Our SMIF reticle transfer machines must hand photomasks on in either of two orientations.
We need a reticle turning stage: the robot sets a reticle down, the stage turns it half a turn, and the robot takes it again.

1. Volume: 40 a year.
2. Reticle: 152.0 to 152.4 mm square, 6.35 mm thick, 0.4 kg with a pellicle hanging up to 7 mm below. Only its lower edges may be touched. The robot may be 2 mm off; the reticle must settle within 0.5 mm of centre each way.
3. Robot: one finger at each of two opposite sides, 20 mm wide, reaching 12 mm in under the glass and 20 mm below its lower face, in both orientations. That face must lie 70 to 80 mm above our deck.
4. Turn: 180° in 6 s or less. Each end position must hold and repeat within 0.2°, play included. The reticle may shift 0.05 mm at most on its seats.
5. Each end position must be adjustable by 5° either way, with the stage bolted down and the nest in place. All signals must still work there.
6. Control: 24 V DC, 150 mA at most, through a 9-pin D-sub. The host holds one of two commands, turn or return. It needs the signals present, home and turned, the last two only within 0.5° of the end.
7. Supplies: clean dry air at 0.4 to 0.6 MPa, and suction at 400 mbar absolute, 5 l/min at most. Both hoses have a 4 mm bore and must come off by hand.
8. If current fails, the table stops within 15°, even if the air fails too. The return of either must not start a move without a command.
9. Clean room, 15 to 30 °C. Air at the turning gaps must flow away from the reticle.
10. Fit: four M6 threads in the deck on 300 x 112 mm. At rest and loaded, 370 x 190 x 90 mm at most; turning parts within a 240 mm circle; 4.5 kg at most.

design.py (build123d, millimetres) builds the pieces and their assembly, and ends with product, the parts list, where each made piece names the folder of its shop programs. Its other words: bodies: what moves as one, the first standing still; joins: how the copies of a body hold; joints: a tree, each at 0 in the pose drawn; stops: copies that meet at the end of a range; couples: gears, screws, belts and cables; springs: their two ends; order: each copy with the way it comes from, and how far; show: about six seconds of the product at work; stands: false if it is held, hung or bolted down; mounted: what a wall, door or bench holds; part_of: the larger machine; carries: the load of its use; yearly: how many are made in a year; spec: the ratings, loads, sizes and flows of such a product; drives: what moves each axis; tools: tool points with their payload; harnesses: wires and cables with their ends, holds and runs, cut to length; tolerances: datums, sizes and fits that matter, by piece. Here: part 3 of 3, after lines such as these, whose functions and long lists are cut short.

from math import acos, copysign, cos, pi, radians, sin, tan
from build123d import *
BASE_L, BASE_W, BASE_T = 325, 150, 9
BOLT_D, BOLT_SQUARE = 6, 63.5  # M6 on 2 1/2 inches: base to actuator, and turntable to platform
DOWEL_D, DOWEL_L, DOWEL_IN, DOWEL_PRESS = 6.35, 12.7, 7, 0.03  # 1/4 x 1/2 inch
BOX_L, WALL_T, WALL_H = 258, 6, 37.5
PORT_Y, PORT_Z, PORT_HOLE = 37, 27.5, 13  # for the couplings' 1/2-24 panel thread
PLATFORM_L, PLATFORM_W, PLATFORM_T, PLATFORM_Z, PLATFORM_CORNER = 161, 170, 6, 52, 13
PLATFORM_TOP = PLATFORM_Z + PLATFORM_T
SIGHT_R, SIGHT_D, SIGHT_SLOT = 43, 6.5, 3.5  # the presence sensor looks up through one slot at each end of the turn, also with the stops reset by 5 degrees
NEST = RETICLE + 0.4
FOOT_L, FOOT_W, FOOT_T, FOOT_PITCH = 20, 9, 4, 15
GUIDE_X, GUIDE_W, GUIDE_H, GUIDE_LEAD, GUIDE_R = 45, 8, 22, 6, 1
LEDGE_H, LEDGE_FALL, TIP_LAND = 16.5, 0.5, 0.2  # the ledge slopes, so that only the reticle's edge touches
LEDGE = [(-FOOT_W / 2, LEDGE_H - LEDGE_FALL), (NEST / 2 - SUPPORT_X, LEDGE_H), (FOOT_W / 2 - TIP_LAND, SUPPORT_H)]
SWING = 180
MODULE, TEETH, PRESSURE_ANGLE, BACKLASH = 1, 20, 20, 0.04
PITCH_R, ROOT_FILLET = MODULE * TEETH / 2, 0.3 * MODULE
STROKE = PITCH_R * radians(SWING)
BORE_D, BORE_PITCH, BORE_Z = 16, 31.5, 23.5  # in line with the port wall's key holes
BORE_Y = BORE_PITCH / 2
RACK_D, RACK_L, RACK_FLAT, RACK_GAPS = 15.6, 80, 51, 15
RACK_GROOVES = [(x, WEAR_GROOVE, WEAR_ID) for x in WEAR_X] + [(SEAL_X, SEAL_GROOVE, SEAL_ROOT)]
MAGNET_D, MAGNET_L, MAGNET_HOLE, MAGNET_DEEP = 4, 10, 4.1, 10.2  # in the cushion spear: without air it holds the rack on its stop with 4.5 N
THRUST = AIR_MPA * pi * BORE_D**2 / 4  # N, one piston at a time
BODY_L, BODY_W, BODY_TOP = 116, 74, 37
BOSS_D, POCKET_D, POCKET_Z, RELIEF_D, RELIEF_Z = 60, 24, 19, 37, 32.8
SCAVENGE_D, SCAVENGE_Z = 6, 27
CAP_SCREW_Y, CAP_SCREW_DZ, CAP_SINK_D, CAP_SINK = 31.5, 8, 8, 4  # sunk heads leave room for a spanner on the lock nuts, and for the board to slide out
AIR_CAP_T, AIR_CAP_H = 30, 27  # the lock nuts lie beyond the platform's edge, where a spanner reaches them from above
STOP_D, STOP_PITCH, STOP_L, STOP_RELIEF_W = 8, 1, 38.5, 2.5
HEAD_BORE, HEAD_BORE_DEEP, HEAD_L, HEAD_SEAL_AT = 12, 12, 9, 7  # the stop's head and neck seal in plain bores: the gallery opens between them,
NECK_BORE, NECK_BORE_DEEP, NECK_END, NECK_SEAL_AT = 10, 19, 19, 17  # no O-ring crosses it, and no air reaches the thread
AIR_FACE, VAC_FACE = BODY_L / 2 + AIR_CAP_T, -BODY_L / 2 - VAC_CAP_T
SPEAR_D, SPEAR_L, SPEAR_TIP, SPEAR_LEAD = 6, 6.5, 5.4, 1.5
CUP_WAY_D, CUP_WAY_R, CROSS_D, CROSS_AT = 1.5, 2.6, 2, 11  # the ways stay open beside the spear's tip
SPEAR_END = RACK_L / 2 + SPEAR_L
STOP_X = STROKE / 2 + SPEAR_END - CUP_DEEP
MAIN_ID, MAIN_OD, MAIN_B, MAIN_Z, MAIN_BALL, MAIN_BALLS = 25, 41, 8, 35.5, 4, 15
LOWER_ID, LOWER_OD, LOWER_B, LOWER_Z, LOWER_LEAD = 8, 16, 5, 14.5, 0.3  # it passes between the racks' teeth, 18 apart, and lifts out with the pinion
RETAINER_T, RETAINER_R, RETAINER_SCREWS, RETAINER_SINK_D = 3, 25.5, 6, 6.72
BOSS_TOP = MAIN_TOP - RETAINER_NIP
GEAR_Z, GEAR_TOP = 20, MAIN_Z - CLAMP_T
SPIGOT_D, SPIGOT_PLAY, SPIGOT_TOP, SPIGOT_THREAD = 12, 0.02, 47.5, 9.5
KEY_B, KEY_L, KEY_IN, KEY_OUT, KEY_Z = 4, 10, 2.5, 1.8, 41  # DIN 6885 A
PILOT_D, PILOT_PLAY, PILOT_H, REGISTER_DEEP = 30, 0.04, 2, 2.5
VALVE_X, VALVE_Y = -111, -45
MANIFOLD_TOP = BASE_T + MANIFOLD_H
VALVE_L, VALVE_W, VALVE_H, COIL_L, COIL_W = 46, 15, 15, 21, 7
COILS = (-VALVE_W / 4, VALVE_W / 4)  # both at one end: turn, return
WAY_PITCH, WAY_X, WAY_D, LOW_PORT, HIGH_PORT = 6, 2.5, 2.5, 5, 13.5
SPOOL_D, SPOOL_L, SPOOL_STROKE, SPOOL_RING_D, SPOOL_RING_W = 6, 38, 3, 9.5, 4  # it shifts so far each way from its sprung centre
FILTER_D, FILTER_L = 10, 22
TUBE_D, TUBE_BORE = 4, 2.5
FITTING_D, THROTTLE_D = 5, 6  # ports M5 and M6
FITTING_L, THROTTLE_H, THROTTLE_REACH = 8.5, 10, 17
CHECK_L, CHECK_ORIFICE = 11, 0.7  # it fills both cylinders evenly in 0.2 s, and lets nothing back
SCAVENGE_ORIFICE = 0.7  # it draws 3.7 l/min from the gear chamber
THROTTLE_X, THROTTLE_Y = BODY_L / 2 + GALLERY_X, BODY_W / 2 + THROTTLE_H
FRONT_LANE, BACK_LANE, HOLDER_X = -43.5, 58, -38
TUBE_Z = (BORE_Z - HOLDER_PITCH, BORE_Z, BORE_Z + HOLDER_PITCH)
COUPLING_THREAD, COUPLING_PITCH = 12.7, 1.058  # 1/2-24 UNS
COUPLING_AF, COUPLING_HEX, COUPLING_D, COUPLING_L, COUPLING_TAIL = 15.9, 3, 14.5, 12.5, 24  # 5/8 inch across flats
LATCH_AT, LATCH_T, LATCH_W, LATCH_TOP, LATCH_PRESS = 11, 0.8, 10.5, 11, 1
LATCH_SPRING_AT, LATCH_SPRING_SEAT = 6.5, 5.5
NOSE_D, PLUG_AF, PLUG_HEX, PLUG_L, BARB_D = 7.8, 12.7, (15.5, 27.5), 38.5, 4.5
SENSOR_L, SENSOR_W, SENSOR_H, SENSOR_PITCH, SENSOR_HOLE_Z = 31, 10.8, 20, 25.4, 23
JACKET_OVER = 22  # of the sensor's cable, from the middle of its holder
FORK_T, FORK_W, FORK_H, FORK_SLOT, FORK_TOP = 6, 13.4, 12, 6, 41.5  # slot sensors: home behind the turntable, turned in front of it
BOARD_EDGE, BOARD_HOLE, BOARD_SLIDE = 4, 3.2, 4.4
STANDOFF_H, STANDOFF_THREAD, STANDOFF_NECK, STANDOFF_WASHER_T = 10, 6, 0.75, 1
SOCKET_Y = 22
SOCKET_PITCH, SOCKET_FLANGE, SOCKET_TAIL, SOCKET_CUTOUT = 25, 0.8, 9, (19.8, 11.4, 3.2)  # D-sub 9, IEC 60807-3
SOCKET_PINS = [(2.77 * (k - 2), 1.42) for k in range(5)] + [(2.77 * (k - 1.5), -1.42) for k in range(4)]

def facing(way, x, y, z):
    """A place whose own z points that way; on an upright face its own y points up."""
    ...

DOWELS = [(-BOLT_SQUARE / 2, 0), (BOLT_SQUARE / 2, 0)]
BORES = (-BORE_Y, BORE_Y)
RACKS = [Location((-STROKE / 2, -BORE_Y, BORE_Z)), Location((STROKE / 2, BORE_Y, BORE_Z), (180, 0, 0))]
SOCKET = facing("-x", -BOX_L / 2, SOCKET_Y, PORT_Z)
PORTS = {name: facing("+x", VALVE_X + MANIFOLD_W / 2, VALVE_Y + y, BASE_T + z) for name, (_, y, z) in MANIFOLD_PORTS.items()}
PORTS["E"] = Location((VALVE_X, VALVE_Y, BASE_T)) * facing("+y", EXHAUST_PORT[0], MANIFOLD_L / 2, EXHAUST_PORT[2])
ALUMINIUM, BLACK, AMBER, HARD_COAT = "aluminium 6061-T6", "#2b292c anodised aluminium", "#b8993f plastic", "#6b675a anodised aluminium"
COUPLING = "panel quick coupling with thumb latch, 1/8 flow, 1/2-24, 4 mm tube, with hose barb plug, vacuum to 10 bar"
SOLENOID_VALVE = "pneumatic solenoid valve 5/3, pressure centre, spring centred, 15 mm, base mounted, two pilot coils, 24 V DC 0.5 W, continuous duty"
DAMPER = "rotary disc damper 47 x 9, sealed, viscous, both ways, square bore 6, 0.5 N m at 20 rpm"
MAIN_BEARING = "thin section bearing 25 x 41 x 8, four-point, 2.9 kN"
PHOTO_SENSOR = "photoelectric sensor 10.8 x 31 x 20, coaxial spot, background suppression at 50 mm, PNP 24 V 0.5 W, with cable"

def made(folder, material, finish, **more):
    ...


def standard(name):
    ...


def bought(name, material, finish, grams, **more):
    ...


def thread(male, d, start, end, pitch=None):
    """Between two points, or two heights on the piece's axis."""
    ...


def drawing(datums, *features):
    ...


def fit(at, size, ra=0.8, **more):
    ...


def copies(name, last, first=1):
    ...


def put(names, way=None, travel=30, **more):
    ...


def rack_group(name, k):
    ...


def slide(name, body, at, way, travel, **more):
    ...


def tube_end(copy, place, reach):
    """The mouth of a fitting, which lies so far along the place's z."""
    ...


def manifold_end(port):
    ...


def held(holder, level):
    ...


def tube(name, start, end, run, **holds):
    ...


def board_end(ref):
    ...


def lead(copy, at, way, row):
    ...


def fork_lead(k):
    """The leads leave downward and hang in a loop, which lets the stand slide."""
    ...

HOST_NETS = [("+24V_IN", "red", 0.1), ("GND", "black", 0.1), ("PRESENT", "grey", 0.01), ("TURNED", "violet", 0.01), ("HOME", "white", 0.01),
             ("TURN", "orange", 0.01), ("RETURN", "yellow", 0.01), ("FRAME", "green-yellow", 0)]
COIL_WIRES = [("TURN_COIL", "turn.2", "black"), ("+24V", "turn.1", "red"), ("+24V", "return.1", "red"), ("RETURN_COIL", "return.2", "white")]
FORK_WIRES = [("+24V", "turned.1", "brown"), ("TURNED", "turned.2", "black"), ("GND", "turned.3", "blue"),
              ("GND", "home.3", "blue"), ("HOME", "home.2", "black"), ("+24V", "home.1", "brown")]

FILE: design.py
SENSOR_CORES = [("+24V", "brown", 0.03), ("GND", "blue", 0.02), ("PRESENT", "black", 0.01)]
HOST_CUPS = {str(k + 1): list((SOCKET * Location((x, y, -SOCKET_TAIL))).position) for k, (x, y) in enumerate(SOCKET_PINS[:len(HOST_NETS)])}
TAILS = [tube_end(f"Coupling socket-{k}", facing("-x", BOX_L / 2, y, PORT_Z), COUPLING_TAIL) for k, y in ((1, -PORT_Y), (2, PORT_Y))]
THROTTLES = [tube_end(f"Throttle-{k}", facing("-x", THROTTLE_X, y, BORE_Z), THROTTLE_REACH) for k, y in ((1, -THROTTLE_Y), (2, THROTTLE_Y))]
VALVE_INLET = [VALVE_X + WAY_X, VALVE_Y, BASE_T + HIGH_PORT]
VALVE_OUTLET = list((PORTS["E"] * Location((0, 0, FILTER_L - 1))).position)
HARNESSES = [
    tube("Supply tube", tube_end("Supply check valve-1", PORTS["P"], CHECK_L), TAILS[0],
         [54, "h", 148, [0, FRONT_LANE, TUBE_Z[0]], [THROTTLE_X, FRONT_LANE, TUBE_Z[0]]], h=held(1, 0)),
    tube("Home tube", manifold_end("A"), THROTTLES[0], [58, [-65, -51, 20], "h", 91], h=held(1, 1)),
    tube("Turn tube", manifold_end("B"), THROTTLES[1], [123, [-69, -10, 14], [-69, 30, 14], "h", 104, [10, 57, BORE_Z]], h=held(2, 1)),
    tube("Suction tube", tube_end("Scavenge fitting-1", facing("-x", VAC_FACE, 0, BORE_Z), FITTING_L), TAILS[1],
         [115, [-94, 4, 16], [-100, 22, 14], [-86, 46, 14], "h", 162, [10, 57, TUBE_Z[0]], [THROTTLE_X, 48, TUBE_Z[0]]], h=held(2, 0)),
    {"name": "Host", "after": "Board screw-1",
     "ends": {"board": board_end("J1"),
              "socket": {"on": "Host socket-1", "by": "solder", "at": [SOCKET_TAIL - BOX_L / 2, SOCKET_Y, PORT_Z], "out": [1, 0, 0], "pins": HOST_CUPS}},
     "runs": [["socket", 31, [-110, SOCKET_Y, 39], "board"]],
     "wires": [[net, f"socket.{k + 1}", f"board.{k + 1}", f"AWG26 {colour}", amps] for k, (net, colour, amps) in enumerate(HOST_NETS)]},
    {"name": "Valve leads", "after": "Board screw-1",
     "ends": {"board": board_end("J2"),
              **{name: lead(f"Valve solenoid-{k + 1}", [VALVE_X + COILS[k], VALVE_Y + VALVE_L / 2 + COIL_L, MANIFOLD_TOP + VALVE_H / 2], "+y", "+x")
                 for k, name in enumerate(("turn", "return"))}},
     "holds": {"y": {"at": [-97, 10, 38], "along": [1, 0, 0]}},
     "runs": [["turn", 25, "y", 22, "board"], ["return", 17, "y"]],
     "wires": [[net, f"board.{k}", end, f"AWG26 {colour}", 0.021] for k, (net, end, colour) in enumerate(COIL_WIRES, 1)]},
    {"name": "Slot sensor leads", "after": "Board screw-1",
     "ends": {"board": board_end("J3"), "home": fork_lead(1), "turned": fork_lead(2)},
     "holds": {"front": held(1, 2), "back": held(2, 2)},  # they keep the leads down, clear of the flag
     "runs": [{"via": via, "cover": "spiral"} for via in (
         ["turned", 70, [-2, -62, 16], [-20, -53, 22], "front", 120, [-70, -36, 34], [-73, 10, 37], [-77, 28, 40], "board"],
         ["home", 78, [-4, 63.5, 15], [-26, 63.5, 20], "back", 49, [-66, 54, 38], [-73, 42, 41], "board"])],
     "wires": [[net, f"board.{k}", end, f"AWG26 {colour}", 0.02] for k, (net, end, colour) in enumerate(FORK_WIRES, 1)]},

    {"name": "Sensor lead", "after": "Board screw-1",
     "ends": {"board": board_end("J4"),
              "sensor": lead("Presence sensor-1", [-SENSOR_L / 2, SIGHT_R, TUBE_Z[2]], "-x", "+y"),
              "strip": {"by": "strip", "at": [HOLDER_X - JACKET_OVER, SIGHT_R, TUBE_Z[2]], "along": [-1, 0, 0]}},
     "holds": {"h": held(3, 2)},  # keeps the cable down, clear of the turntable and its flag
     "runs": [["sensor", 22.5, "h", JACKET_OVER, "strip", 23, "board"]],
     "cables": [{"kind": "3x0.2 grey cable", "d": TUBE_D, "from": "sensor", "to": "strip",
                 "cores": [[net, str(k), str(k), colour, amps] for k, (net, colour, amps) in enumerate(SENSOR_CORES, 1)]}],
     "wires": [[net, f"strip.{k}", f"board.{k}", f"0.2 mm2 {colour}", amps] for k, (net, colour, amps) in enumerate(SENSOR_CORES, 1)]},
]

product = {
    "name": "Reticle turntable stage",
    "yearly": 40,
    "part_of": "SMIF reticle transfer system",
    "stands": False,
    "mounted": ["Base plate-1"],
    "pieces": {
        "Base plate": made("base_plate", ALUMINIUM, BLACK),
        "Side wall": made("side_wall", ALUMINIUM, BLACK),
        "Port wall": made("port_wall", ALUMINIUM, BLACK),
        "Socket wall": made("socket_wall", ALUMINIUM, BLACK),
        "Cover half": made("cover_half", "aluminium 5052-H32", BLACK),
        "Platform": made("platform", ALUMINIUM, BLACK),
        "Reticle support": made("reticle_support", "PEI", AMBER),
        "Side guide": made("side_guide", "PEI", AMBER),
        "Actuator body": made("actuator_body", ALUMINIUM, HARD_COAT),
        "Rack piston": made("rack_piston", "stainless steel 303", "stainless steel"),
        "Pinion shaft": made("pinion_shaft", "alloy steel 42CrMo4", "steel"),
        "Turntable": made("turntable", ALUMINIUM, HARD_COAT),
        "Bearing retainer": made("bearing_retainer", ALUMINIUM, "anodised aluminium"),
        "Bearing clamp ring": made("bearing_clamp_ring", "stainless steel 17-4PH", "stainless steel"),
        "Hub washer": made("hub_washer", "stainless steel 17-4PH", "stainless steel"),
        "Air cap": made("air_cap", ALUMINIUM, BLACK, threads=[thread(False, STOP_D, (NECK_BORE_DEEP, y, 0), (AIR_CAP_T, y, 0), STOP_PITCH) for y in BORES]),
        "Vacuum cap": made("vacuum_cap", ALUMINIUM, BLACK),
        "Cap gasket": made("cap_gasket", "rubber NBR", "black rubber"),
        "Stop screw": made("stop_screw", "stainless steel 17-4PH", "stainless steel",  # a magnetic grade
                           threads=[thread(True, STOP_D, NECK_END + STOP_RELIEF_W, STOP_L, STOP_PITCH)]),
        "Valve manifold": made("valve_manifold", ALUMINIUM, "anodised aluminium"),
        "Tube holder": made("tube_holder", "acetal (POM)", "white plastic"),
        "Sensor bracket": made("sensor_bracket", "stainless steel 304", "stainless steel"),
        "Home sensor stand": made("home_sensor_stand", "stainless steel 304", "stainless steel"),
        "Turned sensor stand": made("turned_sensor_stand", "stainless steel 304", "stainless steel"),
        "Sensor flag": made("sensor_flag", "stainless steel 304", "stainless steel"),
        "Interface board": made("interface_board", "FR4", "green plastic"),

        "Levelling screw": standard("ISO4026 M5x6"),
        "Wall screw": standard("ISO4762 M3x12"),
        "Corner screw": standard("ISO4762 M3x8"),
        "Cover screw": standard("ISO7045 M3x6"),
        "Nest screw": standard("ISO4762 M2x8"),
        "Body screw": standard("ISO4762 M6x12"),
        "Retainer screw": standard("ISO10642 M3x8"),
        "Hub screw, thread lock": standard("ISO10642 M4x12"),
        "Air cap screw": standard("ISO4762 M4x35"),
        "Vacuum cap screw": standard("ISO4762 M4x10"),
        "Stop lock nut": standard("ISO4035 M8x1"),
        "Manifold screw": standard("ISO4762 M3x20"),
        "Valve screw": standard("ISO4762 M2.5x20"),
        "Holder screw": standard("ISO4762 M3x8"),
        "Holder washer": standard("ISO7089 M3"),
        "Damper screw, thread lock": standard("ISO7380 M3x6"),
        "Stand screw": standard("ISO7045 M3x6"),
        "Stand washer": standard("ISO7089 M3"),
        "Slot sensor screw": standard("ISO7045 M3x4"),
        "Bracket screw": standard("ISO7045 M3x6"),
        "Sensor screw": standard("ISO4762 M3x8"),
        "Board screw": standard("ISO7045 M3x6"),
        "Clocking pin": standard("ISO2338 4x10"),
        "Flag screw, thread lock": standard("ISO7380 M3x6"),
        "Stand jack screw": standard("ISO4017 M3x25"),
        "Stand guide screw": bought("slotted shoulder screw DIN 923 M3, shoulder 4 x 2", "stainless steel 303", "stainless steel", 0.9, threads=[thread(True, 3, 0, -4.5)]),
        "Platform screw": bought("countersunk socket screw DIN7991 M6x14", "stainless steel 304", "stainless steel", 3.5, threads=[thread(True, BOLT_D, -3, -14)]),
        "Nest washer": bought("spring lock washer M2, DIN 127 B, 2.1 x 4.4 x 0.5", "stainless spring steel 301", "stainless steel", 0.04),
        "Standoff washer": bought("spring lock washer M3, DIN 7980, square section, 3.1 x 5.6 x 1", "zinc steel", "zinc steel", 0.11),
        "Circlip": bought("shaft circlip DIN 471 8 x 0.8, groove 7.6 x 0.9", "spring steel", "blackened spring steel", 0.2, flexible=True),
        "Body dowel": bought("hardened dowel pin 6.35 x 12.7, black oxide", "steel", "blackened steel", 3.1),
        "Key": bought("parallel key DIN6885 A 4 x 4 x 10, steel C45", "steel C45", "bright steel", 1.15),
        "Standoff": bought("male-female hexagon standoff M3 x 10 + 6, 5.5 across flats, brass", "brass", "nickel", 2.23,
                           threads=[thread(True, 3, -STANDOFF_NECK, -STANDOFF_THREAD), thread(False, 3, STANDOFF_H, STANDOFF_H - STANDOFF_THREAD)]),
        "Jack post": bought("D-sub jack post M3, 4.75 across flats", "brass", "nickel", 0.9, threads=[thread(True, 3, -STANDOFF_NECK, -5), thread(False, 3, 5, 1)]),

        "Lower bearing inner ring": {"bought": "BEARING 688"},
        "Lower bearing outer ring": {"bought": "BEARING 688"},
        "Main bearing inner ring": bought(MAIN_BEARING, "bearing steel", "ground steel", 14),
        "Main bearing outer ring": bought(MAIN_BEARING, "bearing steel", "ground steel", 19),
        "Main bearing balls": bought(MAIN_BEARING, "steel balls in a brass cage", "brass", 6),
        "Piston seal": bought("low-friction pneumatic piston seal 16 x 10 x 2.1, double acting, for 1 mm/s and more, breakaway 3 N, 10 bar", "rubber NBR", "black rubber", 0.2),
        "Cap seal": {"bought": "ORING 20x1.5", "material": "rubber NBR"},
        "Stop seal": {"bought": "ORING 7.5x1.5", "material": "rubber NBR"},
        "Stop head seal": {"bought": "ORING 9.5x1.5", "material": "rubber NBR"},
        "Cushion seal": bought("pneumatic cushion seal 6 x 10 x 3.7, floating, with check function, 10 bar", "rubber NBR", "black rubber", 0.15),
        "Piston magnet": {"bought": f"MAGNET {MAGNET_D}x{MAGNET_L}"},
        "Wear ring": bought("split piston guide ring 16 x 13 x 4", "PTFE", "brown plastic", 0.6, flexible=True),
        "Damper case": bought(DAMPER, "steel", "nickel", 42),
        "Damper rotor": bought(DAMPER, "PA6-GF30", "black plastic", 4),

        "Coupling socket": bought(COUPLING, "brass", "chrome", 30, threads=[thread(True, COUPLING_THREAD, 0, -14, COUPLING_PITCH)]),
        "Coupling latch": bought(COUPLING, "stainless steel 304", "stainless steel", 1.2),
        "Latch spring": bought(COUPLING, "stainless spring steel 301", "stainless steel", 0.1),
        "Coupling plug": bought(COUPLING, "brass", "chrome", 23),
        "Plug seal": bought(COUPLING, "rubber NBR", "black rubber", 0.05),
        "Coupling nut": bought("panel nut 1/2-24, 15.9 across flats", "brass", "nickel", 2.4, threads=[thread(False, COUPLING_THREAD, 0, COUPLING_HEX, COUPLING_PITCH)]),
        "Valve body": bought(SOLENOID_VALVE, "aluminium", "aluminium", 22),
        "Valve solenoid": bought(SOLENOID_VALVE, "PBT over copper", "black plastic", 9),
        "Valve spool": bought(SOLENOID_VALVE, "aluminium", "aluminium", 1),
        "Valve gasket": bought(SOLENOID_VALVE, "rubber NBR", "black rubber", 0.4),
        "Straight fitting": bought("miniature barb fitting M5 with gasket and clamp sleeve, 4 mm tube, vacuum to 10 bar", "brass", "nickel", 2.4, threads=[thread(True, FITTING_D, 0, -4)]),
        "Supply check valve": bought("miniature check valve M5 with gasket and 0.7 orifice, 4 mm tube, flow toward the thread, opens at 0.03 bar, holds 10 bar",
                                     "brass", "nickel", 3.5, threads=[thread(True, FITTING_D, 0, -4)]),
        "Exhaust filter": bought("clean-room exhaust filter and silencer M5 with gasket, hollow fibre, 0.01 um, 3 l/min",
                                 "PBT and brass", "white plastic", 3, threads=[thread(True, FITTING_D, 0, -4)]),
        "Scavenge fitting": bought("miniature barb fitting M5 with gasket, clamp sleeve and 0.7 orifice, 4 mm tube, vacuum to 10 bar",
                                   "brass", "nickel", 2.4, threads=[thread(True, FITTING_D, 0, -4)]),
        "Throttle": bought("one-way flow control elbow M6 with gasket, 4 mm tube, meter-out, low-flow needle with lock nut, swivelling, 10 bar",
                           "PBT and brass", "light grey plastic", 8, threads=[thread(True, THROTTLE_D, 0, -4)]),
        "Cushion needle": bought("fine metering needle valve, cartridge M5 with gasket and lock nut, 0.01 to 0.5 l/min of air, 10 bar",
                                 "stainless steel 303", "stainless steel", 2.5, threads=[thread(True, FITTING_D, 0, -4)]),

        "Slot sensor": bought("slot photo sensor 13.4 x 6 x 12, slot 6, dark on, repeats within 0.03 mm, PNP 24 V 15 mA, with leads", "PBT", "black plastic", 2),
        "Presence sensor": bought(PHOTO_SENSOR, "ABS", "dark grey plastic", 12, threads=[
            thread(False, 3, *[(s * SENSOR_PITCH / 2, side * SENSOR_W / 2, SENSOR_HOLE_Z - BODY_TOP) for side in (1, -1)]) for s in (-1, 1)]),
        "Sensor lens": bought(PHOTO_SENSOR, "acrylic", "#401010 plastic", 0.1),
        "Signal lamp": bought("green low-current LED, 3 mm, 1.9 V 2 mA, leads bent at a right angle", "epoxy", "#2f9e44 plastic", 0.1),
        "Host socket": bought("D-sub 9 panel connector, pins, solder cups, 3 A", "steel and PBT", "nickel", 7),
    },
    "bodies": {
        "frame": ["Base plate-1"],  # with the main bearing's balls and cage, which go round at about half the table's speed
        "table": ["Turntable-1", "Pinion shaft-1", "Key-1", "Bearing clamp ring-1", "Main bearing inner ring-1", "Lower bearing inner ring-1",
                  "Circlip-1", "Hub washer-1", "Hub screw, thread lock-1", "Clocking pin-1", "Platform-1", *copies("Platform screw", 4),
                  *copies("Reticle support", 4), *copies("Side guide", 4), *copies("Nest washer", 16), *copies("Nest screw", 16),
                  "Sensor flag-1", *copies("Flag screw, thread lock", 2), "Damper rotor-1"],
        "front rack": ["Rack piston-1", "Wear ring-1", "Wear ring-2", "Piston seal-1", "Piston magnet-1"],
        "back rack": ["Rack piston-2", "Wear ring-3", "Wear ring-4", "Piston seal-2", "Piston magnet-2"],
        "spool": ["Valve spool-1"],
        "air latch": ["Coupling latch-1"],
        "vacuum latch": ["Coupling latch-2"],
        "air plug": ["Coupling plug-1", "Plug seal-1"],
        "vacuum plug": ["Coupling plug-2", "Plug seal-2"],
    },
    "joins": [
        ["Lower bearing inner ring-1", "Pinion shaft-1", "press"],
        ["Clocking pin-1", "Turntable-1", "press"],
        *[[f"Body dowel-{k}", "Base plate-1", "press"] for k in (1, 2)],
        *[[f"Piston magnet-{k}", f"Rack piston-{k}", "glue"] for k in (1, 2)],
        *[[lamp, "Interface board-1", "solder"] for lamp in copies("Signal lamp", 3)],
    ],
    # Stop screws (5.7 degrees a turn, 10 degrees each way), throttles, cushion needles, sensor stands, side guides and levelling screws
    # are set with a tool and then locked: they stand as set, and have no joints
    "joints": [
        {"name": "turn", "type": "hinge", "on": "frame", "moves": "table", "at": [0, 0, MAIN_Z + MAIN_B / 2], "axis": [0, 0, 1], "range": [0, SWING]},
        slide("front stroke", "front rack", RACKS[0].position, "+x", STROKE),
        slide("back stroke", "back rack", RACKS[1].position, "-x", STROKE),
        slide("valve", "spool", (VALVE_X, VALVE_Y, MANIFOLD_TOP + VALVE_H / 2), "-y", SPOOL_STROKE, range=[-SPOOL_STROKE, SPOOL_STROKE]),  # return, stop, turn
        *[slide(f"{line} release", f"{line} latch", (BOX_L / 2 + LATCH_AT, y, PORT_Z), "-z", LATCH_PRESS) for line, y in (("air", -PORT_Y), ("vacuum", PORT_Y))],
        *[slide(f"{line} unplug", f"{line} plug", (BOX_L / 2 + LATCH_AT, y, PORT_Z), "+x", 20, comes_out=True, after={f"{line} release": LATCH_PRESS})
          for line, y in (("air", -PORT_Y), ("vacuum", PORT_Y))],
    ],
    "couples": [
        {"follows": "turn", "drive": "back stroke", "ratio": SWING / STROKE, "between": ["Pinion shaft-1", "Rack piston-2"]},
        {"follows": "front stroke", "drive": "turn", "ratio": STROKE / SWING, "between": ["Rack piston-1", "Pinion shaft-1"]},
    ],
    # The rack under pressure drives the other one onto its stop through the pinion, which takes up the play of both meshes.
    "stops": [
        {"joint": "back stroke", "at": 0, "between": ["Rack piston-2", "Stop screw-2"]},
        {"joint": "back stroke", "at": STROKE, "between": ["Rack piston-1", "Stop screw-1"]},  # the front stroke's own stop
    ],
    "springs": [
        {"copy": f"Latch spring-{k}", "from": ["frame", [BOX_L / 2 + LATCH_SPRING_AT, y, PORT_Z + LATCH_SPRING_SEAT]],
         "to": [f"{line} latch", [BOX_L / 2 + LATCH_SPRING_AT, y, PORT_Z + LATCH_TOP - LATCH_T]]}
        for k, line, y in ((1, "air", -PORT_Y), (2, "vacuum", PORT_Y))
    ],
    "drives": [
        # The back piston turns the table out, the front one brings it home: 0.8 N m after friction (the two seals take 6 N).
        # It is throttled to 60 degrees a second, at which the damper is a load of 0.25 N m.
        {"joint": "back stroke", "by": ["Actuator body-1", "Rack piston-2"], "rated": round(0.8 * THRUST), "peak": round(THRUST), "speed": 10.5, "brake": False},
        {"joint": "valve", "by": ["Valve body-1", "Valve spool-1"], "rated": 8, "peak": 14, "speed": 300, "brake": False},
    ],
    "tools": [{"on": "Platform-1", "at": [0, 0, PLATFORM_TOP + LEDGE_H], "payload_kg": 0.4}],  # reticle with pellicle
    "carries": [{"on": copies("Reticle support", 4), "newtons": 4}],
    "harnesses": HARNESSES,
    "tolerances": {
        "Actuator body": drawing(
            [(0, BORE_Y, BASE_T), (MAIN_OD / 2, 0, MAIN_Z + MAIN_B / 2), (*DOWELS[0], BASE_T + DOWEL_IN / 2)],
            fit((MAIN_OD / 2, 0, MAIN_Z + MAIN_B / 2), "H7"),
            fit((LOWER_OD / 2, 0, LOWER_Z + LOWER_B / 2), "H7", position=0.02),
            *[fit((RACK_L / 2, y, BORE_Z), "H8", position=0.05, ra=0.4) for y in BORES],  # over the coat
            {"at": [0, (RELIEF_D + MAIN_OD) / 4, MAIN_Z], "place": 0.02},  # seat's floor and boss's top, cut in one set-up, give the retainer its nip
            {"at": [0, RETAINER_R, BOSS_TOP], "place": 0.02}),
        "Air cap": drawing(
            [(0, 0, CAP_SCREW_DZ), (HEAD_BORE_DEEP / 3, BORE_Y, 0)],
            *[fit((x, y, -d / 2), "H8") for y in BORES for x, d in ((HEAD_BORE_DEEP / 2, HEAD_BORE), ((HEAD_BORE_DEEP + NECK_BORE_DEEP) / 2, NECK_BORE))]),
        "Pinion shaft": drawing(
            [(0, PITCH_R - 2 * MODULE, GEAR_TOP), (0, (SPIGOT_D - SPIGOT_PLAY) / 2, KEY_Z)],
            fit((0, (SPIGOT_D - SPIGOT_PLAY) / 2, KEY_Z), "js6", ra=0.4),
            fit((0, LOWER_ID / 2, LOWER_Z + LOWER_B / 2), [0, 0.007], position=0.01, ra=0.4)),  # ground to k5, 0.001 to 0.007 over
        "Turntable": drawing(
            [(0, BOLT_SQUARE / 2, PLATFORM_Z), (0, MAIN_ID / 2, MAIN_Z + MAIN_B / 2)],
            fit((0, MAIN_ID / 2, MAIN_Z + MAIN_B / 2), "h6"),
            fit((0, SPIGOT_D / 2, KEY_Z), "H7", position=0.02),
            fit((0, (PILOT_D - PILOT_PLAY) / 2, PLATFORM_Z + PILOT_H / 2), "h7", position=0.03)),
        "Rack piston": drawing(
            [(RACK_L / 2, SPEAR_D, 0), (0, -RACK_D / 2, 0)],
            fit((SPEAR_END - SPEAR_L / 2, -SPEAR_D / 2, 0), "h9", ra=0.4),
            *[fit((x, -root / 2, 0), "h8") for x, _, root in RACK_GROOVES]),
        "Platform": drawing(
            [(0, BOLT_SQUARE / 2, 0), (0, PILOT_D / 2, PILOT_H / 2)],
            fit((0, PILOT_D / 2, PILOT_H / 2), "H7"),
            {"at": [0, BOLT_SQUARE / 2, PLATFORM_T], "place": 0.03}),
        "Reticle support": drawing(
            [(0, 0, 0), (FOOT_W / 2, 0, FOOT_T / 2)],
            {"at": [(LEDGE[0][0] + LEDGE[1][0]) / 2, 0, LEDGE_H - LEDGE_FALL / 2], "place": 0.025, "ra": 0.8}),
    },
    "order": [
        rack_group("front piston", 1),
        rack_group("back piston", 2),
        {"group": "pinion", "steps": [
            put("Pinion shaft-1"),
            put(["Lower bearing inner ring-1", "Lower bearing outer ring-1"], "-z"),
            put("Circlip-1", "-z"),
            put("Bearing clamp ring-1", "+z"),
            put("Key-1", "+x"),
        ]},
        *[{"group": f"stop {k}", "steps": [put(f"Stop screw-{k}"), put([f"Stop head seal-{k}", f"Stop seal-{k}"], "+x", 40), put(f"Cushion seal-{k}", "-x")]}
          for k in (1, 2)],
        {"group": "air end", "steps": [
            put("Air cap-1"),
            *[put(f"@stop {k}", "-x", 40) for k in (1, 2)],
            put(copies("Stop lock nut", 2), "+x"),
            put(copies("Cap seal", 2), "-x"),
            put(copies("Cushion needle", 2), "+z"),
            put("Throttle-1", "-y"),
            put("Throttle-2", "+y"),
        ]},
        {"group": "hub", "steps": [
            put("Turntable-1"),
            put("Clocking pin-1", "+z"),  # pressed on the bench, not through the bearing
            put("Sensor flag-1", "-z"),
            put(copies("Flag screw, thread lock", 2), "-z"),
        ]},
        {"group": "vacuum end", "steps": [put("Vacuum cap-1"), put("Scavenge fitting-1", "-x"), put("Cap gasket-1", "+x")]},
        {"group": "actuator", "steps": [
            put("Actuator body-1"),
            put("@front piston", "+x", 120),
            put("@back piston", "+x", 120),
            put("@pinion", "+z", 50),
            put(["Main bearing inner ring-1", "Main bearing outer ring-1", "Main bearing balls-1"], "+z"),
            put("Bearing retainer-1", "+z"),
            put(copies("Retainer screw", RETAINER_SCREWS), "+z"),
            put("@air end", "+x"),
            put(copies("Air cap screw", 4), "+x", 50),
            put("@vacuum end", "-x"),
            put(copies("Vacuum cap screw", 2), "-x"),
            put("@hub", "+z"),
            put("Hub washer-1", "+z"),
            put("Hub screw, thread lock-1", "+z"),
            put(["Damper case-1", "Damper rotor-1"], "-z"),  # it centres itself on the square before its screws are tightened
            put(copies("Damper screw, thread lock", 2), "-z"),
        ]},
        {"group": "manifold", "steps": [
            put("Valve manifold-1"),
            put([*copies("Straight fitting", 2), "Supply check valve-1"], "+x"),
            put("Exhaust filter-1", "+y"),
        ]},
        *[{"group": f"{name.lower()} sensor", "steps": [put(f"{name} sensor stand-1"), put(f"Slot sensor-{k}", "+z"),
                                                        put(copies("Slot sensor screw", 2 * k, 2 * k - 1), way), put(f"Stand jack screw-{k}", "-x", 130)]}
          for k, name, way in ((1, "Home", "-y"), (2, "Turned", "+y"))],
        {"group": "sensor", "steps": [put("Sensor bracket-1"), put(["Presence sensor-1", "Sensor lens-1"], "-y"), put(copies("Sensor screw", 2), "+y")]},
        {"group": "port end", "steps": [
            put("Port wall-1"),
            *[put([f"Coupling socket-{k}", f"Coupling latch-{k}", f"Latch spring-{k}", f"Coupling plug-{k}", f"Plug seal-{k}"], "+x") for k in (1, 2)],
            put(copies("Coupling nut", 2), "-x"),
        ]},
        {"group": "socket end", "steps": [put("Socket wall-1"), put("Host socket-1", "-x"), put(copies("Jack post", 2), "-x")]},
        {"group": "board", "steps": [put("Interface board-1"), put(copies("Signal lamp", 3), "+z")]},
        put("Base plate-1"),
        put(copies("Levelling screw", 4), "+z"),
        put(copies("Body dowel", 2), "+z"),
        put("@sensor", "+z"),
        put(copies("Bracket screw", 2), "+z", 60),
        put("@actuator", "+z", 50),
        put(copies("Body screw", 4), "-z"),
        put("@manifold", "+z", 60),
        put(copies("Manifold screw", 2), "+z"),
        put(["Valve body-1", *copies("Valve solenoid", 2), "Valve spool-1", "Valve gasket-1"], "+z"),
        put(copies("Valve screw", 2), "+z"),
        put("@home sensor", path=[[FORK_T, 0, 0], [0, 50, 0]]),  # its slot slides over the flag
        put("@turned sensor", "-y", 50),
        put(copies("Stand guide screw", 2) + copies("Stand washer", 2), "+z", 60),
        put(copies("Stand screw", 2), "+z", 60),
        put("Tube holder-1", "-y", 50),
        put("Tube holder-2", "+z", 60),
        put("Tube holder-3", "+y", 50),
        put(copies("Holder washer", 3), "+z", 60),
        put(copies("Holder screw", 3), "+z", 60),
        put(copies("Standoff washer", 4), "+z", 60),
        put(copies("Standoff", 4), "+z", 60),
        put("@port end", "+z", 60),
        put(["Wall screw-2", "Wall screw-3"], "-z"),
        put("@socket end", "-x", 40),
        put(["Wall screw-1", "Wall screw-4"], "-z"),
        put("@board", path=[[BOARD_SLIDE, 0, 0], [0, 0, 40]]),  # it is changed the same way, with one cover half off and the table turned aside
        put(copies("Board screw", 4), "+z", 40),
        put("Side wall-1", "-y"),
        put("Side wall-2", "+y"),
        put(copies("Corner screw", 4), "-y"),
        put(copies("Corner screw", 8, 5), "+y"),
        put(copies("Wall screw", 10, 5), "-z"),
        put("Cover half-1", "+z"),
        put("Cover half-2", "+z"),
        put(copies("Cover screw", 8), "+z"),
        put("Platform-1", "+z"),
        put(copies("Platform screw", 4), "+z"),
        put(copies("Reticle support", 4) + copies("Side guide", 4), "+z"),
        put(copies("Nest washer", 16), "+z"),
        put(copies("Nest screw", 16), "+z"),
    ],
    "show": [
        {"move": {"valve": SPOOL_STROKE}, "seconds": 0.2},
        {"move": {"back stroke": STROKE}, "seconds": 5.4},
        {"move": {"valve": -SPOOL_STROKE}, "seconds": 0.4},
        {"move": {"back stroke": 0}, "seconds": 5.4},
        {"move": {"valve": 0}, "seconds": 0.2},
    ],
    "spec": {
        "size": [(BASE_L + BOX_L) / 2 + PLUG_L, NEST + 2 * FOOT_W, PLATFORM_TOP + GUIDE_H],
        "grams": 3800,
        "volts": 24,
        "watts": 2,
        "bar": 6,
        "rpm": 10,
        "range_c": [15, 30],
        "meets": ["clean dry air"],
        "wetted": ["Valve manifold-1", "Air cap-1", "Actuator body-1", "Vacuum cap-1", *copies("Rack piston", 2), *copies("Stop screw", 2)],
        "work": [{"drive": "back stroke", "by": "fluid", "out": "turn", "travel": SWING, "newtons": round(0.8 * THRUST * PITCH_R, -1), "rated": round(THRUST)}],
        "mates": [
            ["Platform-1", "mask nest 152", [0, 0, PLATFORM_TOP + LEDGE_H], [0, 0, 1]],  # its supports and guides form the nest
            ["Base plate-1", "host deck, four M6 screws", [0, 0, 0], [0, 0, -1]],
            ["Host socket-1", "D-sub 9", [-BOX_L / 2 - SOCKET_FLANGE, SOCKET_Y, PORT_Z], [-1, 0, 0]],
            *[[f"Coupling plug-{k}", "hose barb 1/8", [BOX_L / 2 + PLUG_L, y, PORT_Z], [1, 0, 0]] for k, y in ((1, -PORT_Y), (2, PORT_Y))],
        ],
        "flows": [
            {"of": "air", "bar": 6, "in": [BOX_L / 2 + PLUG_L - 1, -PORT_Y, PORT_Z], "out": VALVE_INLET, "bore": CHECK_ORIFICE},
            *[{"of": "air", "bar": 6, "in": VALVE_INLET, "out": [STOP_X + CROSS_AT, s * BORE_Y, BORE_Z],
               "open": {"valve": s * SPOOL_STROKE}, "shut": {"valve": -s * SPOOL_STROKE}, "bore": 1.5} for s in (1, -1)],
            *[{"of": "air", "in": [STOP_X + CROSS_AT, s * BORE_Y, BORE_Z], "out": VALVE_OUTLET,
               "open": {"valve": -s * SPOOL_STROKE}, "shut": {"valve": 0}, "bore": 1.5} for s in (1, -1)],
            {"of": "air", "in": [-POCKET_D, 0, SCAVENGE_Z], "out": [BOX_L / 2 + PLUG_L - 1, PORT_Y, PORT_Z], "bore": SCAVENGE_ORIFICE},
        ],
        "loads": [{"in": "Actuator body-1", "bar": 6}],
    },
}
